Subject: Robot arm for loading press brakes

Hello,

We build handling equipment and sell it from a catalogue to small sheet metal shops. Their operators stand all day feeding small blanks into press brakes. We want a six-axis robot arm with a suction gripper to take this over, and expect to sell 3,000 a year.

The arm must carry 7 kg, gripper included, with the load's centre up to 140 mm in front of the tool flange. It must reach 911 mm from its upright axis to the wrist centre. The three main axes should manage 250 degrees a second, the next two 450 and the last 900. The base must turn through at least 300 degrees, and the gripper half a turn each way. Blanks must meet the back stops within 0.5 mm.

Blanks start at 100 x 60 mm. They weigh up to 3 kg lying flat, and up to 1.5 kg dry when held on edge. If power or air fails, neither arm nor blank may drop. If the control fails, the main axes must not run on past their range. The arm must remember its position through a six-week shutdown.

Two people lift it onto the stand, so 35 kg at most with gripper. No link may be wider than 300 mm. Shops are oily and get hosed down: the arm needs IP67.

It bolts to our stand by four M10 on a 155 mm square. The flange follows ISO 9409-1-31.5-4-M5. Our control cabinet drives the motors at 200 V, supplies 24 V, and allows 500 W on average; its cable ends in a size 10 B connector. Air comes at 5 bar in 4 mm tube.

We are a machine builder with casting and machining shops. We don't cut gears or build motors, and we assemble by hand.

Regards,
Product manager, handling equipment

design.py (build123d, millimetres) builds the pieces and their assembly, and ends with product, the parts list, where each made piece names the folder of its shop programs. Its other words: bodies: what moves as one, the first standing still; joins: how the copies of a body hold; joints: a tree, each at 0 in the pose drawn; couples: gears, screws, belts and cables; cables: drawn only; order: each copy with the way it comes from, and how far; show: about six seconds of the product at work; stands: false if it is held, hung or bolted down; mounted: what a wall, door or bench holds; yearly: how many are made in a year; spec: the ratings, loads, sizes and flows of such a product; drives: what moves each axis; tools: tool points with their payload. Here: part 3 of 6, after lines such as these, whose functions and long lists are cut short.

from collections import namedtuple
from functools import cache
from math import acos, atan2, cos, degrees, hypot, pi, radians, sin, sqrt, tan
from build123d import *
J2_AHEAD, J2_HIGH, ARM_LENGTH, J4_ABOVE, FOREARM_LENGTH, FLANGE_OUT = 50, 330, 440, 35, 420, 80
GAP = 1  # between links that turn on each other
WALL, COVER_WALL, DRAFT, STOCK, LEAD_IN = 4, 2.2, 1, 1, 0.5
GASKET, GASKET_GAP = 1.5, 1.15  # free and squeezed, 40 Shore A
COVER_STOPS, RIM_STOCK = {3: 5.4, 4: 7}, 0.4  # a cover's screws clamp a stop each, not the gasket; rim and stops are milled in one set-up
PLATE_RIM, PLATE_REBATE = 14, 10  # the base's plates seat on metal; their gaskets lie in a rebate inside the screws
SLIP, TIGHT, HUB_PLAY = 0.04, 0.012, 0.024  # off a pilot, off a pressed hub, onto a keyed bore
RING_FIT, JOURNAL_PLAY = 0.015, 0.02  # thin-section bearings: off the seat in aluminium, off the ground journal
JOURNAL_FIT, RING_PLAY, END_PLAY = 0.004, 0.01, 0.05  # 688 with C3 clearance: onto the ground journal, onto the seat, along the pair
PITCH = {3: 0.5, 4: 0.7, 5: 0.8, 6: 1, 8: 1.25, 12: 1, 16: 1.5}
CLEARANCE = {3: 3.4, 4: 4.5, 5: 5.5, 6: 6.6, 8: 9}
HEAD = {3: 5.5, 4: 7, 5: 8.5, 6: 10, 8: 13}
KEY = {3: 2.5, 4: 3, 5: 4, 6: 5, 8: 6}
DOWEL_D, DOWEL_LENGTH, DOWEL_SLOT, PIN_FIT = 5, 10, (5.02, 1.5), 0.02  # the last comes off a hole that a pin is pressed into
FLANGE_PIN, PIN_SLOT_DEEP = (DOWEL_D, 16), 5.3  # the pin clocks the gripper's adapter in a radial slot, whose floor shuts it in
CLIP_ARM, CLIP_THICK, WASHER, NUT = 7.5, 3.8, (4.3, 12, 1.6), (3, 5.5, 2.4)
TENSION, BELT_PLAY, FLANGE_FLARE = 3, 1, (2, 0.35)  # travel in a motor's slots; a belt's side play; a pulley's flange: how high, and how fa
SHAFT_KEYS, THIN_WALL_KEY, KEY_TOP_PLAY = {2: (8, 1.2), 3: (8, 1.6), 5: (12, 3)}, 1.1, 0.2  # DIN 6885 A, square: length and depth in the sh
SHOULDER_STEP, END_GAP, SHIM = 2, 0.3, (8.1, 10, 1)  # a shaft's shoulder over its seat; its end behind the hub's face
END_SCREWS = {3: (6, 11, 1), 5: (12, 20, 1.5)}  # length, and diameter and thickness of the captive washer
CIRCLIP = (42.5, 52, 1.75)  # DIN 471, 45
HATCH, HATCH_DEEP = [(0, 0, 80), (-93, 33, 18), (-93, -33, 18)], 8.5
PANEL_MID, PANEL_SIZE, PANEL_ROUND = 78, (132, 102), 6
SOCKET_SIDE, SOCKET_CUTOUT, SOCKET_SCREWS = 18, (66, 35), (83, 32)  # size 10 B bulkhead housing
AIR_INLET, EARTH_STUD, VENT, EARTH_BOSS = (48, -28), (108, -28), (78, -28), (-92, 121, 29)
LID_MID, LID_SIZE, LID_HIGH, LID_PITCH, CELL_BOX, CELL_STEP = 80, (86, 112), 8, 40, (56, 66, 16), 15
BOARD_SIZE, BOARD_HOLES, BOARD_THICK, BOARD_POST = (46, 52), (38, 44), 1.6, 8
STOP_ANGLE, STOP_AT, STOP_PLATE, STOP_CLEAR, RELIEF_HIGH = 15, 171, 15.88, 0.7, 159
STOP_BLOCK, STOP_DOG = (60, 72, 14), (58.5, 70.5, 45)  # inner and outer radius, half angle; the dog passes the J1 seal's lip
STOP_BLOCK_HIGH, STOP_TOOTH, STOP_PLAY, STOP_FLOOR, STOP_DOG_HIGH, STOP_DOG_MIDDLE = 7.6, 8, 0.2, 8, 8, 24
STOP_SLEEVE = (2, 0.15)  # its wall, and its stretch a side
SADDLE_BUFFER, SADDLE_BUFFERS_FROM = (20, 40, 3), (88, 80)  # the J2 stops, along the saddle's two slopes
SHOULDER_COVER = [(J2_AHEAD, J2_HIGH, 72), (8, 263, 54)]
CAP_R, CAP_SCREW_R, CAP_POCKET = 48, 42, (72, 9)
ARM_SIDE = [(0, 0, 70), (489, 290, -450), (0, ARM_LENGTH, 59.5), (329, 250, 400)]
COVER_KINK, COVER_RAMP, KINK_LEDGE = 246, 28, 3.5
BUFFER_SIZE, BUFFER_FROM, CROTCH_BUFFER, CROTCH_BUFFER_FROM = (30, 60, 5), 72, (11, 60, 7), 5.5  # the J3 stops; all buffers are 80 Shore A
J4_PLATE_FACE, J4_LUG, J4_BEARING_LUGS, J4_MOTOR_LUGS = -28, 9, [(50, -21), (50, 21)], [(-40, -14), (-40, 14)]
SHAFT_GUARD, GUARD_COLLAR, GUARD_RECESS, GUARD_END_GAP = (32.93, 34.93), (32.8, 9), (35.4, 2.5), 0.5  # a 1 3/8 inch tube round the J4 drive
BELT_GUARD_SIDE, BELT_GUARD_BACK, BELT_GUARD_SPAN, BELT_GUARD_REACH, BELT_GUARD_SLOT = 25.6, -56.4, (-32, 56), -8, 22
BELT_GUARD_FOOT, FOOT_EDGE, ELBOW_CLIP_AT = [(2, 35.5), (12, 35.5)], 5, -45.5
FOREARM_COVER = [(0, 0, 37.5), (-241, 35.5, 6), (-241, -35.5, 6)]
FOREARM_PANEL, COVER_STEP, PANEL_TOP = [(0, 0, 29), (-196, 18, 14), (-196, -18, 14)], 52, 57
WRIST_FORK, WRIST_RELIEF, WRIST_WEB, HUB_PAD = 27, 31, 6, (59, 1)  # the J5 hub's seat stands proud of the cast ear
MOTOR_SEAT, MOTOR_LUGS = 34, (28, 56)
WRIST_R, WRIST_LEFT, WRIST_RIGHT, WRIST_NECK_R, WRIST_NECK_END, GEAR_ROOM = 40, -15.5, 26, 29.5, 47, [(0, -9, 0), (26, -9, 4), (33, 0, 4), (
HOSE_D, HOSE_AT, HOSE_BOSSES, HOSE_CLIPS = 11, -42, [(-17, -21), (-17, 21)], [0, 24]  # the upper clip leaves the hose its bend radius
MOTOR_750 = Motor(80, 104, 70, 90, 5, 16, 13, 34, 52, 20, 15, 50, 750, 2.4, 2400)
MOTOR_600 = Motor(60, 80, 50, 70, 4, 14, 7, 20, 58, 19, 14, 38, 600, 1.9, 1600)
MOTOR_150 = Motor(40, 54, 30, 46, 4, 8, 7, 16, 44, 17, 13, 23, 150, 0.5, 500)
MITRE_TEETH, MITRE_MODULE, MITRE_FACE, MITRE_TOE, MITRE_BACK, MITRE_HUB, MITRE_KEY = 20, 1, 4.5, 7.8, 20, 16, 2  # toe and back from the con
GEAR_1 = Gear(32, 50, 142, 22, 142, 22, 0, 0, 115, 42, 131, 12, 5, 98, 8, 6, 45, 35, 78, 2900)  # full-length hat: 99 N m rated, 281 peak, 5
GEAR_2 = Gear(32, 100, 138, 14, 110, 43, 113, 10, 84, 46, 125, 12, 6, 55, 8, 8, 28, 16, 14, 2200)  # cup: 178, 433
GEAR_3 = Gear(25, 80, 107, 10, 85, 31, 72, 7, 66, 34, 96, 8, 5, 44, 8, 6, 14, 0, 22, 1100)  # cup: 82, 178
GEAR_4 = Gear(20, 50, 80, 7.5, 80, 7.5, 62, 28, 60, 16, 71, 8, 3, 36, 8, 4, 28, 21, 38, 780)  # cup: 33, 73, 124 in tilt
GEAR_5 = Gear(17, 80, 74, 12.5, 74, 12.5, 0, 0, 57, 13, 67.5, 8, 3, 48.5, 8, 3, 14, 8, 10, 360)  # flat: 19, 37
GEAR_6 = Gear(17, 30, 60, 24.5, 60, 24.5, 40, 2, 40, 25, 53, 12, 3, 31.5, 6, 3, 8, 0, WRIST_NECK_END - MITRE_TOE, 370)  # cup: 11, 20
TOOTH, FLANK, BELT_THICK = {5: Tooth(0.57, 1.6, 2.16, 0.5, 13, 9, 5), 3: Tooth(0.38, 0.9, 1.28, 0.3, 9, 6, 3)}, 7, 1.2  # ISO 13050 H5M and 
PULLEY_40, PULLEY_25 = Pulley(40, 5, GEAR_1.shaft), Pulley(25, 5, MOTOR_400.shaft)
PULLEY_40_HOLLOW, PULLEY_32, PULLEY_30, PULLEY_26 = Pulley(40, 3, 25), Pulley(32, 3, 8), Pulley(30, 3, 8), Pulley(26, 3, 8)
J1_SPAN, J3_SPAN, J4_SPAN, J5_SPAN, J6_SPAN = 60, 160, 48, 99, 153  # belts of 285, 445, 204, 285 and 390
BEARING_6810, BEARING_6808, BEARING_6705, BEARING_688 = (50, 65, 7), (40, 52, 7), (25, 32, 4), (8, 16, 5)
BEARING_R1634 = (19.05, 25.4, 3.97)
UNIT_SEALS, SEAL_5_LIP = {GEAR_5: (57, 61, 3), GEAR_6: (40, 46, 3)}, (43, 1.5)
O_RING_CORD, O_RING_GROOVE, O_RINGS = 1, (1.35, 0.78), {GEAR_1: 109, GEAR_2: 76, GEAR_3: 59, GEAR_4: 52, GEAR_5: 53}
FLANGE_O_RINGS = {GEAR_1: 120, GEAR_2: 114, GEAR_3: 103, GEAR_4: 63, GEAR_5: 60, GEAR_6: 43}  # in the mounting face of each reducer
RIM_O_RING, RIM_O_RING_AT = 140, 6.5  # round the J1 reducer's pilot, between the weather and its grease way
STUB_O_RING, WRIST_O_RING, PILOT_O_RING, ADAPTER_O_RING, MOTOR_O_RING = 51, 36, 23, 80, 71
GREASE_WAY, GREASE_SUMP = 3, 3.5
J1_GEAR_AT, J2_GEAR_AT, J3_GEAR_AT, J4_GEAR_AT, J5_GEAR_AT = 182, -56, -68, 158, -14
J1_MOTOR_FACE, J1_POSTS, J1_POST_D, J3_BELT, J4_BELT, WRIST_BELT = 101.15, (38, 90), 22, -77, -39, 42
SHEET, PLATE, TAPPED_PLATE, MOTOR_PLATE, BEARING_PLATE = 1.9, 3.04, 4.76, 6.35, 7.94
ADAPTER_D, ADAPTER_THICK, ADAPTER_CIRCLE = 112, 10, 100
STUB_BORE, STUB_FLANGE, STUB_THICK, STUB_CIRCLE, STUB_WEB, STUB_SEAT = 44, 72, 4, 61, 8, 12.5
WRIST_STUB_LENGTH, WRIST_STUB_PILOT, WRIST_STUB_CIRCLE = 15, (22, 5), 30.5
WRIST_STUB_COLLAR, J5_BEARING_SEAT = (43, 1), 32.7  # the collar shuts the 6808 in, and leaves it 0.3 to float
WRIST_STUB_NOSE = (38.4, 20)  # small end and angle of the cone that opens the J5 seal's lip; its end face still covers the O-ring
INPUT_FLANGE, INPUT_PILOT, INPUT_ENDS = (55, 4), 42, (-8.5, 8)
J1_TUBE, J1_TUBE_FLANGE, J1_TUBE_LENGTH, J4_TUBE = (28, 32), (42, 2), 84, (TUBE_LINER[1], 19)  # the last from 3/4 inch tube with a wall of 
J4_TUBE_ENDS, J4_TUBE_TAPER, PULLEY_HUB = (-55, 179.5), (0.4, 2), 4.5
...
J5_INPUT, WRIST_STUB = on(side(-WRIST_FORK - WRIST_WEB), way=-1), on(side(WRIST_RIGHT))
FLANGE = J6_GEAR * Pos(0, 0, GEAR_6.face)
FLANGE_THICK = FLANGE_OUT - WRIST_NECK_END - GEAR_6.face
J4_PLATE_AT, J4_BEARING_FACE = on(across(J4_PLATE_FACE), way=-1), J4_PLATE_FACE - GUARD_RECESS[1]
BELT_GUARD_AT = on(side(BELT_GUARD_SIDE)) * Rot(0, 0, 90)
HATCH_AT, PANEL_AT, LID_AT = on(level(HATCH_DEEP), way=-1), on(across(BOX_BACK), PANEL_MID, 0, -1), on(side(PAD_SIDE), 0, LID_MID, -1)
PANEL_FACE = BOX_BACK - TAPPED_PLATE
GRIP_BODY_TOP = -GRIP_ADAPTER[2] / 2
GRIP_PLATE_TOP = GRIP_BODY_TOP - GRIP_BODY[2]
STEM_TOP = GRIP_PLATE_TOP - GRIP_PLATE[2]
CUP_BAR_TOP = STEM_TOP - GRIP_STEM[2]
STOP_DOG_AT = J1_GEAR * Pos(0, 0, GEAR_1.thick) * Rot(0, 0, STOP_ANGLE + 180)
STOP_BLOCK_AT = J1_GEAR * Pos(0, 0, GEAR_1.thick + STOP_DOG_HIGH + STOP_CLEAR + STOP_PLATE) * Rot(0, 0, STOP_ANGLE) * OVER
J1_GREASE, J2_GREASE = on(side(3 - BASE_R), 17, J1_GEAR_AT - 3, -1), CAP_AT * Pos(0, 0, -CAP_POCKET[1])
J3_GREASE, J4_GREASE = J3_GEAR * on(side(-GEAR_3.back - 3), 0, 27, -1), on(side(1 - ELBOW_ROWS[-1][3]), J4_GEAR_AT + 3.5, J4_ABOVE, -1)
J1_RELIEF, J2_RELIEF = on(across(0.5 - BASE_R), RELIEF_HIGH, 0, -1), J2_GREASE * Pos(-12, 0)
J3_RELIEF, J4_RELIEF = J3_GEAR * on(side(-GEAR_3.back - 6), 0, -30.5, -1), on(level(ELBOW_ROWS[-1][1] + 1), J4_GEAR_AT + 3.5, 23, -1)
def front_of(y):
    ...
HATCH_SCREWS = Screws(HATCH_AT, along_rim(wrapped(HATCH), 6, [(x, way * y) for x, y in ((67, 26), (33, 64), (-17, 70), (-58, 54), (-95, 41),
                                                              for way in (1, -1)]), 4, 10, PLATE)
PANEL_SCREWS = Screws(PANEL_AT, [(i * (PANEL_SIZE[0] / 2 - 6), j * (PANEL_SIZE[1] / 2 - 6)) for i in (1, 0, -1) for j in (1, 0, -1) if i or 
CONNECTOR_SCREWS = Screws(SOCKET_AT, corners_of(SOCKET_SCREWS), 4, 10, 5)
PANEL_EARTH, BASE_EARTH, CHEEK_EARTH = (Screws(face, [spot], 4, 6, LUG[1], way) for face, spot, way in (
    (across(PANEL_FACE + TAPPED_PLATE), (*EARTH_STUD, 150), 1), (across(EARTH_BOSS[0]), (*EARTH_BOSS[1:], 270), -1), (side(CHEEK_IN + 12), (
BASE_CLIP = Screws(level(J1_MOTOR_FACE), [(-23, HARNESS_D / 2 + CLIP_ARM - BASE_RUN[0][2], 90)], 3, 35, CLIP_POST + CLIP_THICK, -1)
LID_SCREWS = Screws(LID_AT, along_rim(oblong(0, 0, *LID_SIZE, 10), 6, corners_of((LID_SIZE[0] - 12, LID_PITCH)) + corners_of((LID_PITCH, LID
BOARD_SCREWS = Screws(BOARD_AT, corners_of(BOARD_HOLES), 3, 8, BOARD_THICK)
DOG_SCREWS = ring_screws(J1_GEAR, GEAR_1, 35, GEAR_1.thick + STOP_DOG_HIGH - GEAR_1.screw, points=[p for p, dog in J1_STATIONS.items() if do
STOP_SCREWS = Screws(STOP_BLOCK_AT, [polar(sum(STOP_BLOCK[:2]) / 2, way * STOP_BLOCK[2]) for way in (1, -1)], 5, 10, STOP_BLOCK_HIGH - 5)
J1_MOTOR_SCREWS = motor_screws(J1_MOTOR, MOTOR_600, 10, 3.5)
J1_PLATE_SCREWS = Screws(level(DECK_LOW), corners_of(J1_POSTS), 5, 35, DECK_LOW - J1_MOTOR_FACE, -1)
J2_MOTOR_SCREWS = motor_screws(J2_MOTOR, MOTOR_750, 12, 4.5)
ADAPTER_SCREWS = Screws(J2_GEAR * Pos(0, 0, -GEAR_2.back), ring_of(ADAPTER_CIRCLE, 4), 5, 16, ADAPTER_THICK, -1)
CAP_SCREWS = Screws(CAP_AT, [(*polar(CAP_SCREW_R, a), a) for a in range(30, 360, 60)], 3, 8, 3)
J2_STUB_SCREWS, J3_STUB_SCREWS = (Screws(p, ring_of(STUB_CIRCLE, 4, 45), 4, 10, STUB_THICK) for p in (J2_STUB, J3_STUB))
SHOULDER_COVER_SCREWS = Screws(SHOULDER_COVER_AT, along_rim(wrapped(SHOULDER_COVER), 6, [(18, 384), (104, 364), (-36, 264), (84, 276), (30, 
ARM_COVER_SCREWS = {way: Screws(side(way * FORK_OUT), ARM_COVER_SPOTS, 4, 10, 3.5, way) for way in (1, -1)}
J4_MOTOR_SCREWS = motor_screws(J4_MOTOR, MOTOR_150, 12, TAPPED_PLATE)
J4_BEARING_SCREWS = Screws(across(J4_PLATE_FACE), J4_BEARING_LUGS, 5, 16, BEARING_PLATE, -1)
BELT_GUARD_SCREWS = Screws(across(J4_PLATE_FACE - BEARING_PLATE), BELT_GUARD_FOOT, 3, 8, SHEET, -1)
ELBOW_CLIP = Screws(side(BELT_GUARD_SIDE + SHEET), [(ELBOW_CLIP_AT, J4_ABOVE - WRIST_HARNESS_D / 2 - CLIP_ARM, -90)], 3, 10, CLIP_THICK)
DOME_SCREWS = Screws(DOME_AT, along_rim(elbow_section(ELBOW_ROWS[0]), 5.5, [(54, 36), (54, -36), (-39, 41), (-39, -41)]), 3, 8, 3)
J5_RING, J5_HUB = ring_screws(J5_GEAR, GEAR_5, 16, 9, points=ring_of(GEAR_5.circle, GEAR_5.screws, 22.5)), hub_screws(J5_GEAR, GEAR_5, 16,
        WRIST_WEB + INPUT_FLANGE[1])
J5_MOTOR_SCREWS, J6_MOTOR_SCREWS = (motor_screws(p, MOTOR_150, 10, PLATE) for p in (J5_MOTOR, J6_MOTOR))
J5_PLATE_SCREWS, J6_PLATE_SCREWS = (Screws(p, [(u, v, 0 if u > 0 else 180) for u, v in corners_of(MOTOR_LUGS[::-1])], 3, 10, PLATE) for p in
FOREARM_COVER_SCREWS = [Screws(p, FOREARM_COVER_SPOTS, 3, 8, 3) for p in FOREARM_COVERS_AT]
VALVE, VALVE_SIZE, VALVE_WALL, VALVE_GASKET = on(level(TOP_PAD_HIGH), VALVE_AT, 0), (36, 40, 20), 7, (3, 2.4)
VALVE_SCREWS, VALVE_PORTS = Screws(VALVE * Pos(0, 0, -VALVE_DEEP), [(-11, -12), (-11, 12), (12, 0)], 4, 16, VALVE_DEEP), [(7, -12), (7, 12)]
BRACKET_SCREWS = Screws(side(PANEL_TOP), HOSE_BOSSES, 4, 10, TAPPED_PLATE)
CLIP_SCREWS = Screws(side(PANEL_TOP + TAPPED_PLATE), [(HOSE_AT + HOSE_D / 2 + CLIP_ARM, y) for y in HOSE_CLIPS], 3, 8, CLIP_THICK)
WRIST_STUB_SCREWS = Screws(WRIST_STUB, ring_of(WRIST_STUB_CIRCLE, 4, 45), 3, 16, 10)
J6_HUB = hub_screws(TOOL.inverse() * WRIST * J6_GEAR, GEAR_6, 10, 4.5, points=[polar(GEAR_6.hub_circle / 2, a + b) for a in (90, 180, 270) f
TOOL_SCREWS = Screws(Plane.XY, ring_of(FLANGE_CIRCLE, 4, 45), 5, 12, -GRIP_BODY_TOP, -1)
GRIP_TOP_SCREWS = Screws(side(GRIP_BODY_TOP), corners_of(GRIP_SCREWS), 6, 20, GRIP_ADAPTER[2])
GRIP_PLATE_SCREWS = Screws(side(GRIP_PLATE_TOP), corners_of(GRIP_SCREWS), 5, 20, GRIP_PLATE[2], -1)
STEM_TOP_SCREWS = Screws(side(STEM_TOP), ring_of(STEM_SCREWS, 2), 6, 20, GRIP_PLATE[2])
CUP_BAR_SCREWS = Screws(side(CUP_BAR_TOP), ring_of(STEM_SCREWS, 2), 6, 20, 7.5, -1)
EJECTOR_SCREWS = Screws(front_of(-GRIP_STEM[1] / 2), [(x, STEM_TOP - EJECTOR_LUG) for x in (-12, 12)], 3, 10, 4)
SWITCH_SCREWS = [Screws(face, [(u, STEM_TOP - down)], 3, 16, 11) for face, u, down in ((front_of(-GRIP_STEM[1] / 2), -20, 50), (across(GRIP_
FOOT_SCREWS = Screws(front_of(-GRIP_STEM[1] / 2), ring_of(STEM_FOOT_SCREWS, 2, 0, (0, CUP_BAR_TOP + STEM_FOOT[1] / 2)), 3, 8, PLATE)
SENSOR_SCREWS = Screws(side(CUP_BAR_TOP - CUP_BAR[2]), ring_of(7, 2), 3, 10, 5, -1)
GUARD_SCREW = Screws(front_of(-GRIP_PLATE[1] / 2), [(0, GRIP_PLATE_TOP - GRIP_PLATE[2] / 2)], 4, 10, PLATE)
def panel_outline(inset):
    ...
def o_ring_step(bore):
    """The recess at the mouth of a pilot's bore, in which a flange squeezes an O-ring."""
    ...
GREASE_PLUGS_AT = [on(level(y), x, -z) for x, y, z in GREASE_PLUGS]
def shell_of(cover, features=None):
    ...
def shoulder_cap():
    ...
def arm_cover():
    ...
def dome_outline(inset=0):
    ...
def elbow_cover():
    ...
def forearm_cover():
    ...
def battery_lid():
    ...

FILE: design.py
def make_shoulder_cap():
    return shell_of(shoulder_cap())


@cache
def make_arm_cover_right():
    return shell_of(arm_cover())


def make_arm_cover_left():
    with BuildPart() as part:
        mirror(make_arm_cover_right(), Plane.XY)
    return part.part


def make_elbow_cover():
    return shell_of(elbow_cover())


@cache
def make_forearm_cover():
    return shell_of(forearm_cover())


def make_battery_lid():
    return shell_of(battery_lid())


Plate = namedtuple("Plate", "outline thick features")


def plate_of(outline, thick, place=Location(), screws=(), openings=(), features=()):
    """A flat piece: its outline less the openings and the screws' holes, and what is machined afterwards."""
    holes = [disc(*flat_on(place, p), CLEARANCE[s.size]) for s in screws for p in s.places]
    return Plate(pierced(outline, [*openings, *holes]), thick, seen_from(place, features))


def flat_on(place, other):
    return tuple((place.inverse() * other).position)[:2]


def cut_from(plate):
    with BuildPart() as part:
        extrude(plate.outline, plate.thick)
        machine(plate.features)
    return part.part


def gasket_of(outer, inner, screws):
    """It runs unbroken round the inside of its cover's stops."""
    hole = COVER_STOPS[screws.size] + 0.2
    with BuildSketch() as window:
        add(inner)
        add([Pos(x, y) * Rot(0, 0, angle) * tongue(hole / 2 + 3) for x, y, angle in screws.spots], mode=Mode.SUBTRACT)
    return plate_of(outer, GASKET, openings=[window.faces().sort_by(SortBy.AREA)[-1], *(disc(*p, hole) for p in screws.points)])


def make_bottom_gasket():
    return cut_from(plate_of(wrapped(HATCH, PLATE_REBATE + 0.2), GASKET, openings=[wrapped(HATCH, PLATE_RIM - 0.3)]))


def make_connector_gasket():
    return cut_from(plate_of(panel_outline(PLATE_REBATE + 0.2), GASKET, openings=[panel_outline(PLATE_RIM - 0.3)]))


def make_lid_gasket():
    return cut_from(gasket_of(oblong(0, 0, *(s - 1 for s in LID_SIZE), 9.5), oblong(0, 0, *(s - 10 for s in LID_SIZE), 5), LID_SCREWS))


def make_shoulder_gasket():
    return cut_from(gasket_of(wrapped(SHOULDER_COVER, 0.3), wrapped(SHOULDER_COVER, WALL), SHOULDER_COVER_SCREWS))


def make_cap_gasket():
    return cut_from(gasket_of(disc(0, 0, 2 * CAP_R - 1), disc(0, 0, CAP_POCKET[0]), CAP_SCREWS))


@cache
def make_arm_gasket():
    above = lambda inset, y: upward((wrapped(ARM_SIDE, inset) & oblong(0, y + 200, 300, 400)).faces()[0])
    return cut_from(gasket_of(above(2.3, COVER_KINK), above(2 + WALL, COVER_KINK + KINK_LEDGE), ARM_COVER_SCREWS[1]))


def make_elbow_gasket():
    return cut_from(gasket_of(dome_outline(0.2), dome_outline(WALL), DOME_SCREWS))


@cache
def make_forearm_gasket():
    return cut_from(gasket_of(wrapped(FOREARM_COVER, 0.1), wrapped(FOREARM_COVER, WALL), FOREARM_COVER_SCREWS[0]))


def make_valve_gasket():
    return cut_from(plate_of(oblong(0, 0, *VALVE_SIZE[:2], 2), VALVE_GASKET[0], VALVE, [VALVE_SCREWS], [disc(*p, 8.5) for p in VALVE_PORTS]))


def buffer(size, corner):
    return plate_of(oblong(0, 0, *size[:2], corner), size[2])


def make_elbow_buffer():
    return cut_from(buffer(BUFFER_SIZE, 4))


def make_crotch_buffer():
    return cut_from(buffer(CROTCH_BUFFER, 3))


@cache
def make_shoulder_buffer():
    return cut_from(buffer(SADDLE_BUFFER, 4))


# ======== Plates

def slot_along(x, y, d, angle=0):
    u, v = polar(TENSION / 2, angle)
    return wrapped([(x - u, y - v, d / 2), (x + u, y + v, d / 2)])


AIR_INLET_AT, VENT_AT = (on(across(PANEL_FACE), *p, -1) for p in (AIR_INLET, VENT))
BRACKET_AT, GUARD_AT, FOOT_AT = on(side(PANEL_TOP)), GUARD_SCREW.places[0], FOOT_SCREWS.places[0] * Pos(-STEM_FOOT_SCREWS / 2, 0)
TOOL_DOWEL = (WRIST * FLANGE * Pos(FLANGE_CIRCLE / 2, 0, FLANGE_THICK)).position - TOOL.position


def bottom_plate():
    return plate_of(wrapped(HATCH, 0.5), PLATE, HATCH_AT, [HATCH_SCREWS])


def connector_plate():
    return plate_of(oblong(0, 0, *PANEL_SIZE, 5), TAPPED_PLATE, PANEL_AT, [PANEL_SCREWS], [oblong(0, -SOCKET_SIDE, *SOCKET_CUTOUT, 2)],
                    [*CONNECTOR_SCREWS.tapped(TAPPED_PLATE), *PANEL_EARTH.tapped_from_behind(TAPPED_PLATE),
                     *(Drilling(p, d, TAPPED_PLATE, "tap", False) for p, d in ((AIR_INLET_AT, 12), (VENT_AT, 5)))])

def j1_motor_plate():
    """It leads the motor's heat through four thick posts into the deck, and is forked to come off past the harness."""
    posts, r, fork = [flat_on(J1_MOTOR, p) for p in J1_PLATE_SCREWS.places], J1_POST_D / 2 + 1, CIRCLIP[1] / 2 + 3
    outline = wrapped([(*posts[0], r), (*posts[1], r), (-25, 25, 7), (-25, -25, 7), (*posts[2], r), (*posts[3], r)])
    return plate_of(outline, MOTOR_PLATE, J1_MOTOR,
                    openings=[disc(0, 0, MOTOR_600.pilot + 0.3), wrapped([(J1_SPAN, 0, fork), (2 * J1_SPAN, 0, fork)]), *(slot_along(*p, CLEARANCE[5]) for p in posts)],
                    features=[*J1_MOTOR_SCREWS.sunk(MOTOR_PLATE - J1_MOTOR_SCREWS.grip), *J1_MOTOR_SCREWS.clear(), *BASE_CLIP.tapped_from_behind(MOTOR_PLATE)])


def wrist_motor_plate():
    return plate_of(oblong(0, 0, MOTOR_LUGS[1] + 9, MOTOR_150.frame + 3, 5), PLATE, J5_MOTOR, [J5_MOTOR_SCREWS],
                    [disc(0, 0, MOTOR_150.pilot + 0.3), *(slot_along(*p, CLEARANCE[3], 90) for p in J5_PLATE_SCREWS.points)])


def j4_motor_plate():
    """It slides with its motor to tension the belt, on two screws that stand clear of belt and guard."""
    (low, wide), motor, half = J4_MOTOR_LUGS[1], J4_ABOVE - J4_SPAN, MOTOR_150.frame / 2 + 3
    outline = rounded([(motor + half, half, 6), (low - 4.8, half, 3), (low - 4.8, -half, 3), (motor + half, -half, 6)])
    forks = [wrapped([(low - 10, way * wide, CLEARANCE[5] / 2), (low + TENSION / 2, way * wide, CLEARANCE[5] / 2)]) for way in (1, -1)]
    return plate_of(outline, TAPPED_PLATE, J4_PLATE_AT, [J4_MOTOR_SCREWS], [disc(motor, 0, MOTOR_150.pilot + 0.3), *forks])


def j4_bearing_plate():
    """It holds the drive shaft's bearing and the end of the shaft guard; its wing carries the belt guard."""
    (high, wide), (low, out), (upper, _) = J4_BEARING_LUGS[1], *BELT_GUARD_FOOT
    under, tip, root = J4_ABOVE - GUARD_RECESS[0] / 2 - 3.3, -out - FOOT_EDGE, FOOT_EDGE + 3 - out
    outline = rounded([(high + 7, wide + 7, 7), (high - 7, wide + 7, 7), (under, wide - 5, 7), (under, root, 4), (low - FOOT_EDGE, root, 3), (low - FOOT_EDGE, tip, 3),
                       (upper + FOOT_EDGE + 2, tip, 5), (J4_ABOVE - 8, -wide - 4, 8), (high - 8, -wide - 4, 8), (high - 3, -wide - 7, 7), (high + 7, -wide - 7, 7)])
    seat = Seat(on(across(J4_PLATE_FACE), J4_ABOVE, 0), [(*GUARD_RECESS, False), (BEARING_6705[1] - RING_FIT, GUARD_RECESS[1] + BEARING_6705[2], True)])
    return plate_of(outline, BEARING_PLATE, J4_PLATE_AT, openings=[disc(J4_ABOVE, 0, BEARING_6705[1] - 2.5)],
                    features=[seat, *J4_BEARING_SCREWS.clear(True), *BELT_GUARD_SCREWS.tapped_from_behind(BEARING_PLATE)])


# The belt guard's own X runs up the elbow and its Y to the rear; its wall lies on z = 0
GUARD_FOOT_Y, GUARD_BACK_Y = BEARING_PLATE - J4_PLATE_FACE, -BELT_GUARD_BACK
GUARD_FOOT_Z, GUARD_BACK_Z = BELT_GUARD_FOOT[0][1] + FOOT_EDGE - BELT_GUARD_SIDE, BELT_GUARD_REACH - BELT_GUARD_SIDE
GUARD_FOOT_SPAN = (BELT_GUARD_FOOT[0][0] - FOOT_EDGE, BELT_GUARD_FOOT[1][0] + FOOT_EDGE)


def make_belt_guard():
    """A foot, a wall between the harness and the J4 belt, which carries the harness's clip, and a back that forks round the guide tube."""
    foot, back, bend = GUARD_FOOT_Y, GUARD_BACK_Y, 2 * SHEET
    (low, high), r = BELT_GUARD_SPAN, BELT_GUARD_SLOT / 2
    section = rounded([(foot, 0, bend), (back - SHEET, 0, SHEET), (back - SHEET, GUARD_BACK_Z, 0), (back, GUARD_BACK_Z, 0), (back, SHEET, bend),
                       (foot + SHEET, SHEET, SHEET), (foot + SHEET, GUARD_FOOT_Z, 0), (foot, GUARD_FOOT_Z, 0)])
    with BuildPart() as part:
        extrude(across(low) * section, high - low)
        extrude(front_of(back) * oblong((low + high) / 2, 0, high - low, -2 * GUARD_BACK_Z, FOOT_EDGE), back, mode=Mode.INTERSECT)
        add([block(*ends, 0, foot + bend, 0, GUARD_FOOT_Z) for ends in ((low, GUARD_FOOT_SPAN[0]), (GUARD_FOOT_SPAN[1], high))], mode=Mode.SUBTRACT)
        extrude(front_of(back) * wrapped([(J4_ABOVE, -BELT_GUARD_SIDE, r), (J4_ABOVE, 2 * GUARD_BACK_Z, r)]), SHEET, mode=Mode.SUBTRACT)
        machine(seen_from(BELT_GUARD_AT, [*BELT_GUARD_SCREWS.clear(), Drilling(ELBOW_CLIP.places[0], CLEARANCE[3], SHEET, "drill", False)]))
    return part.part


def either_side(wide):
    return [oblong(STOP_BLOCK[0], way * (wide / 2 + 30), 80, 60) for way in (1, -1)]


def stop_block():
    """Its tooth stands between two sunk screws."""
    return plate_of(bow(*STOP_BLOCK), STOP_PLATE, STOP_BLOCK_AT, features=[
        *(Facing(STOP_BLOCK_AT * Pos(0, 0, STOP_BLOCK_HIGH), cheek, STOP_PLATE - STOP_BLOCK_HIGH) for cheek in either_side(STOP_TOOTH)),
        *STOP_SCREWS.sunk(STOP_SCREWS.size), *STOP_SCREWS.clear()])


def stop_dog():
    """Each flank of its tooth comes to lie flat on the block's sleeve."""
    cheeks = [Rot(0, 0, way * (180 - STOP_AT)) * oblong(STOP_DOG[0], way * (40 - STOP_TOOTH / 2 - STOP_SLEEVE[0]), 80, 80) for way in (1, -1)]
    return plate_of(bow(*STOP_DOG), STOP_PLATE, STOP_DOG_AT, features=[
        *(Facing(STOP_DOG_AT * Pos(0, 0, STOP_DOG_HIGH), cheek, STOP_PLATE - STOP_DOG_HIGH) for cheek in cheeks),
        *(Facing(STOP_DOG_AT * Pos(0, 0, DOG_SCREWS.grip - GEAR_1.thick), wing, DOG_SCREWS.size) for wing in either_side(STOP_DOG_MIDDLE)),
        *DOG_SCREWS.clear(more=-GEAR_1.thick)])


def hose_bracket():
    return plate_of(oblong(HOSE_AT + 12, 2, 38, 58, 5), TAPPED_PLATE, BRACKET_AT, [BRACKET_SCREWS], features=CLIP_SCREWS.tapped(TAPPED_PLATE))


def tube_guard():
    return plate_of(rounded([(-15, -12, 2), (15, -12, 2), (6, 14, 2), (-6, 14, 2)]), PLATE, GUARD_AT, [GUARD_SCREW])


def stem_foot():
    return plate_of(oblong(0, 0, *STEM_FOOT, 2), PLATE, FOOT_AT, [FOOT_SCREWS])


def reamed_through(top, points, thick):
    return [Drilling(Pos(*p, top), DOWEL_D - PIN_FIT, thick, "ream", False) for p in points]


def gripper_adapter():
    """It stays on the flange: for a tool change the whole gripper, still piped, comes off its four button screws and two dowels."""
    top = Pos(0, 0, -GRIP_BODY_TOP)
    ends = [TOOL_DOWEL + TOOL_DOWEL.normalized() * (k * DOWEL_SLOT[1] / 2) for k in (-1, 1)]
    pin_slot = wrapped([(p.X, p.Y, DOWEL_SLOT[0] / 2) for p in ends])
    return plate_of(oblong(0, 0, *GRIP_ADAPTER[:2], 10), GRIP_ADAPTER[2], Pos(0, 0, GRIP_BODY_TOP), features=[
        Seat(top, [(FLANGE_D, -GRIP_BODY_TOP, True)]), *TOOL_SCREWS.clear(True), *GRIP_TOP_SCREWS.clear(),
        facing(side(-PIN_SLOT_DEEP), pin_slot, high=PIN_SLOT_DEEP - GRIP_BODY_TOP), *reamed_through(-GRIP_BODY_TOP, BODY_DOWELS, GRIP_ADAPTER[2]),
        zero_mark(side(-GRIP_BODY_TOP), 1, GRIP_ADAPTER[0] / 2, 0)])


def gripper_plate():
    return plate_of(oblong(0, 0, *GRIP_PLATE[:2], 8), GRIP_PLATE[2], Pos(0, 0, STEM_TOP),
                    features=[*GRIP_PLATE_SCREWS.clear(True), *STEM_TOP_SCREWS.clear(), *GUARD_SCREW.tapped(),
                              Drilling(LEAD_HOLE, 9, GRIP_PLATE[2], "drill", False), *reamed_through(GRIP_PLATE_TOP, BODY_DOWELS + STEM_DOWELS, GRIP_PLATE[2])])


def make_bottom_plate():
    return cut_from(bottom_plate())


def make_connector_plate():
    return cut_from(connector_plate())


def make_j1_motor_plate():
    return cut_from(j1_motor_plate())


@cache
def make_wrist_motor_plate():
    return cut_from(wrist_motor_plate())


def make_j4_motor_plate():
    return cut_from(j4_motor_plate())


def make_j4_bearing_plate():
    return cut_from(j4_bearing_plate())


def make_stop_block():
    return cut_from(stop_block())


def make_stop_dog():
    return cut_from(stop_dog())


def make_hose_bracket():
    return cut_from(hose_bracket())


def make_tube_guard():
    return cut_from(tube_guard())


def make_stem_foot():
    return cut_from(stem_foot())


def make_gripper_adapter():
    return cut_from(gripper_adapter())


def make_gripper_plate():
    return cut_from(gripper_plate())


def make_backup_board():
    return cut_from(plate_of(oblong(0, 0, *BOARD_SIZE), BOARD_THICK, openings=[disc(*p, 3.2) for p in BOARD_SCREWS.points]))


# ======== Lengths of section for the gripper

GLAND_AT = on(across(-GRIP_BODY[0] / 2), 0, GRIP_PLATE_TOP + 14, -1)
# Supply and blow-off tubes pass through the body's open middle. The ports share a plugged gallery: ejector, blow-off and both rows of cups.
VACUUM_GALLERY, LEAD_HOLE = on(side(GRIP_PLATE_TOP), 17, -19.5, -1), Pos(0, 15.5, GRIP_PLATE_TOP)
TUBE_HOLES = [on(front_of(-GRIP_BODY[1] / 2), x, GRIP_PLATE_TOP + z) for x, z in ((-9, 14), (3, 17))]
BODY_PORTS = [on(front_of(-GRIP_BODY[1] / 2), 15.5, GRIP_PLATE_TOP + z) for z in (26, 11)]
BODY_PORTS += [on(across(GRIP_BODY[0] / 2), VACUUM_GALLERY.position.Y, GRIP_PLATE_TOP + z) for z in (28, 12)]
BAR_PORTS = [Pos(-26, -15, CUP_BAR_TOP), Pos(26, 15, CUP_BAR_TOP)]
CUP_PORTS = [on(side(CUP_BAR_TOP - CUP_BAR[2]), *p, -1) for p in CUPS]
GALLERIES = [on(across(way * CUP_BAR[0] / 2), y, CUP_BAR_TOP - CUP_BAR[2] / 2, way) for way in (1, -1) for y in (CUPS[0][1], CUPS[-1][1])]
BAR_SPARES = [on(front_of(-CUP_BAR[1] / 2), *p) for p in ring_of(SPARE_PORTS, 2, 0, (0, CUP_BAR_TOP - CUP_BAR[2] / 2))]


def gripper_body():
    return plate_of(oblong(0, 0, *GRIP_BODY[:2], 10), GRIP_BODY[2], Pos(0, 0, GRIP_PLATE_TOP), openings=[disc(0, 0, GRIP_BORE)], features=[
        *GRIP_TOP_SCREWS.tapped(), *GRIP_PLATE_SCREWS.tapped(), Drilling(GLAND_AT, 16, 13, "tap", False),
        *dowel_holes(Plane(on(side(GRIP_BODY_TOP), way=-1)), [(x, -y) for x, y in BODY_DOWELS], -1), *dowel_holes(side(GRIP_PLATE_TOP), BODY_DOWELS, -1),
        *(Drilling(p, 5, 6, "tap", True) for p in BODY_PORTS), *(Drilling(p, 4.2, 15.5, "drill", True) for p in BODY_PORTS),
        Drilling(VACUUM_GALLERY, 5, 31, "drill", True), Drilling(VACUUM_GALLERY, 6, 7, "tap", True), *(Drilling(p, 5, 20, "drill", False) for p in TUBE_HOLES)])


def gripper_stem():
    grooves = [disc(x, y, 4) for x, y in corners_of((10, GRIP_STEM[1]))]
    return plate_of(oblong(0, 0, *GRIP_STEM[:2], 2), GRIP_STEM[2], Pos(0, 0, CUP_BAR_TOP), openings=[*grooves, disc(0, 0, 11)],
                    features=[*STEM_TOP_SCREWS.tapped(), *CUP_BAR_SCREWS.tapped(), *EJECTOR_SCREWS.tapped(), *(h for s in SWITCH_SCREWS for h in s.tapped()),
                              *FOOT_SCREWS.tapped(), *dowel_holes(Plane(on(side(STEM_TOP), way=-1)), [(x, -y) for x, y in STEM_DOWELS], -1),
                              *dowel_holes(side(CUP_BAR_TOP), STEM_DOWELS, -1)])


def cup_bar():
    return plate_of(oblong(0, 0, *CUP_BAR[:2]), CUP_BAR[2], Pos(0, 0, CUP_BAR_TOP - CUP_BAR[2]), features=[
        *CUP_BAR_SCREWS.sunk(CUP_BAR[2] - CUP_BAR_SCREWS.grip), *CUP_BAR_SCREWS.clear(), *SENSOR_SCREWS.tapped(),
        *(Drilling(p, 5, CUP_BAR[0] / 2, "drill", False) for p in GALLERIES), *(Drilling(p, 6, 7, "tap", True) for p in GALLERIES),
        *(Drilling(p, 5, 4.8, "tap", True) for p in CUP_PORTS + BAR_PORTS), *(Drilling(p, 4, 5.5, "tap", False) for p in BAR_SPARES),
        *dowel_holes(side(CUP_BAR_TOP), STEM_DOWELS, 1)])


def make_gripper_body():
    return cut_from(gripper_body())


def make_gripper_stem():
    return cut_from(gripper_stem())


def make_cup_bar():
    return cut_from(cup_bar())


# ======== Turned pieces: (diameter, from, to) of each step outside and inside, and what is milled or drilled

Round = namedtuple("Round", "outside inside features edge nose", defaults=[(), (), LEAD_IN, None])  # nose: an outer step that begins with a cone, its small end and angle


def half_section(piece):
    outer = [(d / 2, z) for d, z0, z1 in piece.outside for z in (z0, z1)]
    inner = [(d / 2, z) for d, z0, z1 in piece.inside for z in (z0, z1)] or [(0, outer[0][1]), (0, outer[-1][1])]
    section = broken(outer + inner[::-1], piece.edge)
    if piece.nose:
        step, small, angle = piece.nose
        d, start, _ = piece.outside[step]
        chamfer = max(k for k, (_, z) in enumerate(section) if z == start)
        section[chamfer:chamfer + 2] = [(small / 2, start), (d / 2, start + (d - small) / 2 / tan(radians(angle)))]
    return section


def turned_from(piece):
    with BuildPart() as part:
        add(turned(half_section(piece)))
        machine(piece.features)
    return part.part


def j2_motor_adapter():
    top, (recess, deep, _) = ADAPTER_THICK + 2, o_ring_step(MOTOR_O_RING)
    return Round([(ADAPTER_D, 0, ADAPTER_THICK), (2 * pitch_r(GEAR_2), ADAPTER_THICK, top)], [(recess, 0, deep), (MOTOR_750.pilot, deep, top)],
                 [*J2_MOTOR_HOLES, *seen_from(J2_MOTOR, ADAPTER_SCREWS.clear(True))])


def hollow_stub():
    length = STUB_WEB + GAP + STUB_SEAT
    return Round([(BEARING_6810[0] - JOURNAL_PLAY, -length, 0), (STUB_FLANGE, 0, STUB_THICK)], [(STUB_BORE, -length, STUB_THICK)],
                 seen_from(J2_STUB, J2_STUB_SCREWS.clear()), 0.8)


def bearing_pair(z0, z1):
    """The bearing at the gear takes its thrust; the one at the pulley floats."""
    d, wide = BEARING_688[1] + RING_PLAY, BEARING_688[2]
    return [(d, z0, z0 + wide), (BEARING_688[1] - 2, z0 + wide, z1 - wide - END_PLAY), (d, z1 - wide - END_PLAY, z1)]


def wrist_stub():
    collar = WRIST_STUB_LENGTH - WRIST_STUB_COLLAR[1]
    return Round([(WRIST_STUB_PILOT[0] - JOURNAL_PLAY, -WRIST_STUB_PILOT[1], 0), (WRIST_O_RING, 0, O_RING_GROOVE[1]),
                  (BEARING_6808[0] - JOURNAL_PLAY, O_RING_GROOVE[1], collar), (WRIST_STUB_COLLAR[0], collar, WRIST_STUB_LENGTH)],
                 bearing_pair(-WRIST_STUB_PILOT[1], WRIST_STUB_LENGTH),
                 seen_from(WRIST_STUB, WRIST_STUB_SCREWS.sunk(WRIST_STUB_LENGTH - WRIST_STUB_SCREWS.grip, 0.5) + WRIST_STUB_SCREWS.clear()), 0.4,
                 (2, *WRIST_STUB_NOSE))


def j5_bearing_housing():
    return Round([(INPUT_PILOT - JOURNAL_PLAY, INPUT_ENDS[0], 0), (INPUT_FLANGE[0], 0, INPUT_FLANGE[1]), (BEARING_688[1] + 8, INPUT_FLANGE[1], INPUT_ENDS[1])],
                 bearing_pair(*INPUT_ENDS),
                 [h._replace(depth=INPUT_FLANGE[1]) for h in seen_from(J5_INPUT, J5_HUB.clear())], 0.4)


def pulley_shaft(start, z0, z1):
    """Its bearings, which end at z0 and z1, stop on the collar between them; gear and pulley stop on the bearings."""
    (d, _, wide), end = BEARING_688, WRIST_BELT + TOOTH[3].wide
    return Round([(d + JOURNAL_FIT, start, z0 + wide), (d + SHOULDER_STEP, z0 + wide, z1 - wide), (d + JOURNAL_FIT, z1 - wide, end - END_GAP)],
                 features=keyed_end(d, end), edge=0.3)


def j5_input_shaft():
    return pulley_shaft(3 - J5_GEAR_AT, *(WRIST_FORK + WRIST_WEB + z for z in INPUT_ENDS))


def j6_cross_shaft():
    shaft = pulley_shaft(MITRE_TOE + END_GAP, WRIST_RIGHT - WRIST_STUB_PILOT[1], WRIST_RIGHT + WRIST_STUB_LENGTH)
    return shaft._replace(features=shaft.features + keyed_end(BEARING_688[0], MITRE_TOE, -1, MITRE_KEY))


J4_PULLEY_END = J4_BELT - TOOTH[3].wide
J4_KEY = key_at(PULLEY_40_HOLLOW.bore, J4_PULLEY_END + END_GAP, -1, TOOTH[3].key, THIN_WALL_KEY)


def j4_drive_shaft():
    end, d = J4_GEAR_AT - GEAR_4.out, BEARING_6705[0]
    return Round([(d - JOURNAL_PLAY / 2, J4_PULLEY_END, J4_BEARING_FACE), (J4_SHAFT_D, J4_BEARING_FACE, end), (d + SOCKET_FIT, end, end + J4_SOCKET - 1)],
                 [(GEAR_4.bore, J4_PULLEY_END, end + J4_SOCKET - 1)], [key_slot(J4_KEY, TOOTH[3].key)], 0.3)


def tool_flange():
    return Round([(FLANGE_D - FLANGE_PLAY, 0, FLANGE_THICK)], [(FLANGE_BORE, 0, FLANGE_THICK)], seen_from(TOOL.inverse() * WRIST * FLANGE, [
        *J6_HUB.sunk(FLANGE_THICK - J6_HUB.grip, 0.5), *J6_HUB.clear(), *TOOL_SCREWS.tapped(FLANGE_THICK),
        Drilling(Pos(TOOL_DOWEL) * OVER, DOWEL_D, FLANGE_THICK, "ream", False)]), 0.3)


def tip_r(p):
    return round(p.teeth * p.pitch / pi / 2 - TOOTH[p.pitch].line, 2)


def flange_of(p):
    return (TOOTH[p.pitch].wide - TOOTH[p.pitch].belt) / 2


def tooth_gap(p):
    """The belt's groove: a round root, leaning flanks and rounded tips."""
    t, r, lean = TOOTH[p.pitch], tip_r(p), radians(FLANK)
    apex = r - t.deep + t.root - t.root / sin(lean)
    tip = Vector(apex, 0) + Vector(polar(sqrt(r ** 2 - (apex * sin(lean)) ** 2) - apex * cos(lean), FLANK))
    past = tip + Vector(polar(t.tip, 80 + degrees(atan2(tip.Y, tip.X))))
    flank = [(r + 1, past.Y, 0), (past.X, past.Y, 0), (tip.X, tip.Y, t.tip)]
    return rounded([(apex, 0, t.root), *((x, -y, corner) for x, y, corner in flank[::-1]), *flank])


def pulley(p):
    """A keyed timing pulley with one flared flange; its mate has the flange on the other side of the belt."""
    t, r, bore, sunk = TOOTH[p.pitch], tip_r(p), p.bore + HUB_PLAY, SHAFT_KEYS[TOOTH[p.pitch].key][1]
    flange, edge = 2 * (r + FLANGE_FLARE[0]), flange_of(p) - FLANGE_FLARE[1]
    outside, inside = [(flange, 0, edge), (2 * r, flange_of(p), t.wide)], [(bore, 0, t.wide)]
    if p is PULLEY_40_HOLLOW:  # its flange is a hub for the bearing of the guide tube
        seat, sunk = BEARING_R1634[2] - PULLEY_HUB, THIN_WALL_KEY
        outside[0], inside = (flange, -PULLEY_HUB, edge), [(BEARING_R1634[1] - RING_FIT, -PULLEY_HUB, seat), (bore, seat, t.wide)]
    return Round(outside, inside, [Teeth(Pos(0, 0, flange_of(p)) * Rot(0, 0, 180 / p.teeth), tooth_gap(p), r, p.teeth, t.wide - flange_of(p)),
                                   Keyway(Pos(0, 0, outside[0][1]), t.key, p.bore / 2 + t.key - sunk + KEY_TOP_PLAY, t.wide - outside[0][1])], 0.3)


J2_MOTOR_HOLES = seen_from(J2_MOTOR, J2_MOTOR_SCREWS.sunk(ADAPTER_THICK - J2_MOTOR_SCREWS.grip, 0.5) + J2_MOTOR_SCREWS.clear())
J4_TUBE_SKIN = [(J4_TUBE[1] / 2 - J4_TUBE_TAPER[0], J4_TUBE_ENDS[0]), (J4_TUBE[1] / 2, J4_TUBE_ENDS[0] + J4_TUBE_TAPER[1]), (J4_TUBE[1] / 2, J4_TUBE_ENDS[1])]


def make_j1_guide_tube():
    (bore, d), (flange, thick), lean = J1_TUBE, J1_TUBE_FLANGE, J1_TUBE_LENGTH * tan(radians(DRAFT))
    return revolved(rounded([(bore / 2 - lean, -J1_TUBE_LENGTH, 0), (d / 2 - lean, -J1_TUBE_LENGTH, 0.8), (d / 2, 0, 0.6), (flange / 2 - 0.6, 0, 0),
                             (flange / 2 - 0.6, thick - 0.1, 0), (bore / 2, thick - 0.1, 2.5)]))


def make_j4_guide_tube():
    return turned([(J4_TUBE[0] / 2, J4_TUBE_ENDS[0]), *J4_TUBE_SKIN, (J4_TUBE[0] / 2, J4_TUBE_ENDS[1])])


SHAFT_GUARD_ENDS = (J4_BEARING_FACE + GUARD_END_GAP, J4_GEAR_AT - GEAR_4.back)


def make_shaft_guard():
    return tube(*SHAFT_GUARD, *SHAFT_GUARD_ENDS)


def make_j2_motor_adapter():
    return turned_from(j2_motor_adapter())


@cache
def make_hollow_stub():
    return turned_from(hollow_stub())


def make_wrist_stub():
    return turned_from(wrist_stub())


def make_j5_bearing_housing():
    return turned_from(j5_bearing_housing())


def make_j5_input_shaft():
    return turned_from(j5_input_shaft())


def make_j6_cross_shaft():
    return turned_from(j6_cross_shaft())


def make_j4_drive_shaft():
    return turned_from(j4_drive_shaft())


def make_tool_flange():
    return turned_from(tool_flange())


def make_pulley_40_5m():
    return turned_from(pulley(PULLEY_40))


@cache
def make_pulley_25_5m():
    return turned_from(pulley(PULLEY_25))


@cache
def make_pulley_32_3m():
    return turned_from(pulley(PULLEY_32))


def make_hollow_pulley_40_3m():
    return turned_from(pulley(PULLEY_40_HOLLOW))


@cache
def make_pulley_26_3m():
    return turned_from(pulley(PULLEY_26))


def make_pulley_30_3m():
    return turned_from(pulley(PULLEY_30))


# ======== Bought parts

RUN = 0.03  # a side, inside bought units


def hex_socket(key, top, deep):
    with BuildPart() as part:
        with BuildSketch(side(top)):
            RegularPolygon(key / 2, 6, major_radius=False)
        extrude(amount=-deep)
    return part.part


def block(x0, x1, y0, y1, z0, z1, r=0):
    return prism(oblong((x0 + x1) / 2, (y0 + y1) / 2, x1 - x0, y1 - y0, r), side(z0), z1 - z0)


@cache
def make_screw(size, length):
    r, tip = HEAD[size] / 2, 0.7 * PITCH[size]
    return shaped(turned([(0, -length), (size / 2 - tip, -length), (size / 2, tip - length), (size / 2, 0), (r, 0), (r, 0.9 * size), (r - 0.1 * size, size),
                          (0, size)]),
                  less=[hex_socket(KEY[size], size, 0.55 * size)])


@cache
def make_button_screw():
    return shaped(revolved(rounded([(0, -20, 0), (3, -20, 0), (3, 0, 0), (5.25, 0, 0), (5.25, 3.3, 2.8), (0, 3.3, 0)])), less=[hex_socket(4, 3.3, 2)])


@cache
def make_set_screw(size, length):
    return shaped(turned([(0, -length), (0.38 * size, -length), (size / 2, 0.12 * size - length), (size / 2, 0), (0, 0)]), less=[hex_socket(size / 2, 0, 2)])


def make_nut():
    size, flats, high = NUT
    return shaped(hex_socket(flats, high, high), less=[tube(0, size, 0, high)])


def make_stop_buffer():
    (inner, outer, _), (wall, stretch) = STOP_BLOCK, STOP_SLEEVE
    round_tooth = lambda grown: oblong((inner + outer) / 2, 0, outer - inner + 2 * grown, STOP_TOOTH + 2 * grown, max(grown, 0))
    return cut_from(plate_of(round_tooth(wall), STOP_TOOTH, openings=[round_tooth(-stretch)]))


@cache
def make_dowel(d=DOWEL_D, length=DOWEL_LENGTH):
    return turned(broken([(0, 0), (d / 2, 0), (d / 2, length), (0, length)]))


@cache
def make_key(size):
    return prism(key_slot(Location(), size).region, Plane.XY, size)


@cache
def make_end_screw(size):
    """A button screw with its captive washer, which stands on z = 0."""
    length, d, thick = END_SCREWS[size]
    top = thick + 0.55 * size
    return shaped(tube(0, size, thick - length, 0), tube(0, d, 0, thick), turned([(0, thick), (0.95 * size, thick), (0.6 * size, top), (0, top)]),
                  less=[hex_socket(0.5 * size + 0.5, top, 0.4 * size)])

@cache
def make_bush(size):
    bore, d, length, flange, thick = size
    return revolved(rounded([(bore / 2, thick - length, 0.6 * thick), (d / 2, thick - length, 0.3 * thick), (d / 2, 0, 0), (flange / 2, 0, 0), (flange / 2, thick, 0),
                             (bore / 2, thick, 1.5 * thick)]))


@cache
def make_bearing_ring(size, outer):
    bore, d, wide = size
    r, k = bore / 2 + (d - bore) / 6 + RUN * outer, (d - bore) / 8
    race = [(r, 0), (r, wide / 2 - k), (r + k, wide / 2), (r, wide / 2 + k), (r, wide)]
    return turned([(d / 2, 0), (d / 2, wide), *race[::-1]] if outer else [(bore / 2, 0), *race, (bore / 2, wide)])


@cache
def make_seal(size):
    r, case, wide = size[0] / 2, size[1] / 2, size[2]
    k = min(1, (case - r) / 5)
    return turned([(r + k, 0), (case, 0), (case, wide), (case - 1.5 * k, wide), (case - 1.5 * k, 1.5 * k), (r + 2.2 * k, 1.5 * k), (r + 1.6 * k, wide - k),
                   (r, wide - k), (r, wide - 2.5 * k)])


def pitch_r(g):
    return 1.25 * g.size


def gear_layout(g):
    """Heights inside a strain wave unit: the back of its hub, its rollers, and both ends of its teeth."""
    if not g.back:
        return (2, g.thick / 2, 25, 39) if g is GEAR_1 else (2, 4.5, 3, 9.5)
    if g is GEAR_6:
        return 15, 18.5, 2.5, 9
    hub = g.face - max(2.2 * g.hub_screw, g.face - g.front + 8)
    return hub, (hub + g.front) / 2, 3 - g.back, 3 - g.back + 0.3 * pitch_r(g)


def raceway(g, way):
    r, k, z = g.hub / 2 + RUN * (way > 0), g.hub / 40, gear_layout(g)[1]
    return [(r, z - k), (r + way * k, z), (r, z + k)]


def plain_threads(screws, place):
    return [place.inverse() * p * tube(0, screws.size, -screws.thread, 0) for p in screws.places]


def o_ring_groove(bore, z):
    return revolved(oblong((bore + O_RING_CORD) / 2, z, O_RING_GROOVE[0], 2 * O_RING_GROOVE[1]))


def grease_ways(g):
    """The drillings in a unit's housing that lead on from its plug."""
    way = lambda port, deep, d=GREASE_WAY: port * tube(0, d, -deep, 0)
    if g is GEAR_6:
        port = J6_GEAR.inverse() * GREASE_PLUGS_AT[1]
        return [way(port, port.position.X - 7), way(Pos(8, 0, 3), 5 - port.position.Z, GREASE_WAY + 0.5)]
    r, (hub, _, _, teeth) = pitch_r(g), gear_layout(g)
    if g is GEAR_2:
        return [tube(0, 2 * (r + GREASE_SUMP), teeth, hub + GREASE_WAY + 1)]
    if g is GEAR_3:
        relief = J3_GEAR.inverse() * J3_RELIEF
        return [way(J3_GEAR.inverse() * J3_GREASE, 6, 5), way(relief, 7.5, 5), Pos(0, -r - 2) * tube(0, 2.5, relief.position.Z + 5.5, teeth + 1),
                tube(0, 2 * (r + GREASE_SUMP), teeth, hub - 0.5)]
    ports = {GEAR_1: [(J1_GEAR.inverse() * J1_GREASE, 28)], GEAR_4: [(J4_GEAR.inverse() * J4_GREASE, 20), (J4_GEAR.inverse() * J4_RELIEF, 27)]}
    return [way(*port, 2.5) for port in ports.get(g, [])]


def make_reducer_housing(g, place, screws, more=None):
    """Outer ring with the circular spline; in the hat units it carries the flexspline."""
    r, (hub, _, first, teeth) = pitch_r(g), gear_layout(g)
    roof = hub + 1.5 if r > g.hub / 2 else hub - 0.5
    outer = [(g.flange / 2 - SLIP / 2, 0), (g.flange / 2 - SLIP / 2, g.thick), (min(g.body, g.flange - SLIP) / 2, g.thick),
             (min(g.body, g.flange - SLIP) / 2, g.front), (g.hub / 2 + RUN, g.front), *raceway(g, 1)[::-1], (g.hub / 2 + RUN, roof)]
    if g.back:
        eye = r + RUN if g is GEAR_2 else (g.shaft + SHOULDER_STEP) / 2 + RUN
        d, end = {GEAR_4: (GUARD_COLLAR[0], -g.back - GUARD_COLLAR[1]), GEAR_6: (22, MITRE_BACK + 1.5 - WRIST_NECK_END)}.get(g, (2 * eye, -g.back))
        nose = [(eye, end), (d / 2, end), (d / 2, -g.back)]
        inner = [(r + RUN, roof), (r + RUN, first - 0.5), (eye, first - 0.5), *nose, ((g.pilot - SLIP) / 2, -g.back), ((g.pilot - SLIP) / 2, 0)]
    else:
        inner = [(r, roof), (r, teeth), (r - 0.6, teeth), (r - 0.6, roof), (g.bore / 2, roof), (g.bore / 2, 0)]
    with BuildPart() as part:
        add(turned(outer + inner))
        if g is GEAR_3:
            add([place.inverse() * port * tube(0, 10, -high, 0) for port, high in ((J3_GREASE, 4), (J3_RELIEF, 7))])
            add(plain_threads(screws, place), mode=Mode.SUBTRACT)
        else:
            add([place.inverse() * p * shaped(tube(0, CLEARANCE[g.screw], 0, screws.grip), tube(0, HEAD[g.screw] + 0.3, screws.grip, g.thick + 1))
                 for p in screws.places + DOG_SCREWS.places * (g is GEAR_1)], mode=Mode.SUBTRACT)
        if more:
            add(plain_threads(more, place), mode=Mode.SUBTRACT)
        for way in grease_ways(g):
            add(way, mode=Mode.SUBTRACT)
        if g in UNIT_SEALS:
            add(tube(0, UNIT_SEALS[g][1], g.front - UNIT_SEALS[g][2], g.front), mode=Mode.SUBTRACT)
        add(o_ring_groove(FLANGE_O_RINGS[g], 0), mode=Mode.SUBTRACT)
        wide, deep = O_RING_GROOVE
        if g is GEAR_1:
            add(revolved(oblong(g.flange / 2, RIM_O_RING_AT, 2 * deep, wide)), mode=Mode.SUBTRACT)
        if g is GEAR_2:
            add(tube(0, ADAPTER_O_RING + 2 * deep, -g.back, wide - g.back), mode=Mode.SUBTRACT)
        if g is GEAR_6:  # its rim is notched at each screw station; the notch on the left is the zero mark
            notch = block(g.circle / 2 + 1, g.flange, -1.25, 1.25, screws.grip, g.thick)
            add([Rot(0, 0, 360 * k / g.screws) * notch for k in range(g.screws)], mode=Mode.SUBTRACT)
    return part.part


def make_reducer_hub(g, screws):
    """Inner ring with the flexspline's cup; in the hat units it is the circular spline."""
    r, (hub, _, teeth, top), out = pitch_r(g), gear_layout(g), (g.hub - SLIP) / 2
    floor = hub + 1 if r > g.hub / 2 else hub
    outer = [(g.hub / 2, floor), *raceway(g, -1), (g.hub / 2, g.face - 3), (out, g.face - 3), (out, g.face)]
    if g.back:
        eye = {GEAR_4: g.bore / 2, GEAR_2: GREASE_WAY / 2}.get(g, 0)
        pilot = [((FLANGE_BORE - SLIP) / 2, g.face), ((FLANGE_BORE - SLIP) / 2, g.face + 2), (0, g.face + 2)] if g is GEAR_6 else [(eye, g.face)]
        inner = [*pilot, (eye, hub), (r - 0.6, hub), (r - 0.6, teeth), (r, teeth), (r, floor)]
    else:
        eye = (g.shaft + SHOULDER_STEP) / 2 + RUN if g is GEAR_1 else INPUT_PILOT / 2
        inner = [(eye, g.face), (eye, top + 0.5), (r + RUN, top + 0.5), (r + RUN, hub)]
    with BuildPart() as part:
        add(turned(outer + inner))
        add([Pos(*p, g.face) * tube(0, screws.size, -screws.thread, 0) for p in screws.points], mode=Mode.SUBTRACT)
        if g in O_RINGS:
            add(o_ring_groove(O_RINGS[g], g.face), mode=Mode.SUBTRACT)
        if g is GEAR_4:
            add(o_ring_groove(PILOT_O_RING, g.face), mode=Mode.SUBTRACT)
        if g is GEAR_2:  # the way out for the old grease, from round the cup
            x, z = flat_on(J2_GREASE, J2_RELIEF)[0], hub + GREASE_WAY / 2 + 1
            add([Pos(x, 0) * tube(0, GREASE_WAY + 0.5, hub + 0.8, g.face), on(across(x), 0, z) * tube(0, GREASE_WAY, -g.hub / 2, 0)], mode=Mode.SUBTRACT)
        if g is not GEAR_5:
            slot = wrapped([(way * DOWEL_SLOT[1] / 2, 0, DOWEL_SLOT[0] / 2) for way in (-1, 1)])
            add(screws.dowel_spot * prism(slot, side(g.face), -DOWEL_LENGTH / 2 - 0.5), mode=Mode.SUBTRACT)
    return part.part


@cache
def make_o_ring(bore):
    """It lies in a groove under z = 0."""
    with BuildPart() as part:
        with Locations((0, 0, O_RING_CORD / 2 - O_RING_GROOVE[1])):
            Torus((bore + O_RING_CORD) / 2, O_RING_CORD / 2)
    return part.part


def make_crossed_rollers(g):
    return turned(raceway(g, 1) + [(r + RUN, z) for r, z in raceway(g, -1)[1:2]])


J1_PULLEY_END = J1_GEAR_AT - J1_MOTOR_FACE - MOTOR_600.seat - BELT_PLAY
J1_KEY = key_at(GEAR_1.shaft, J1_PULLEY_END, 1, TOOTH[5].key)
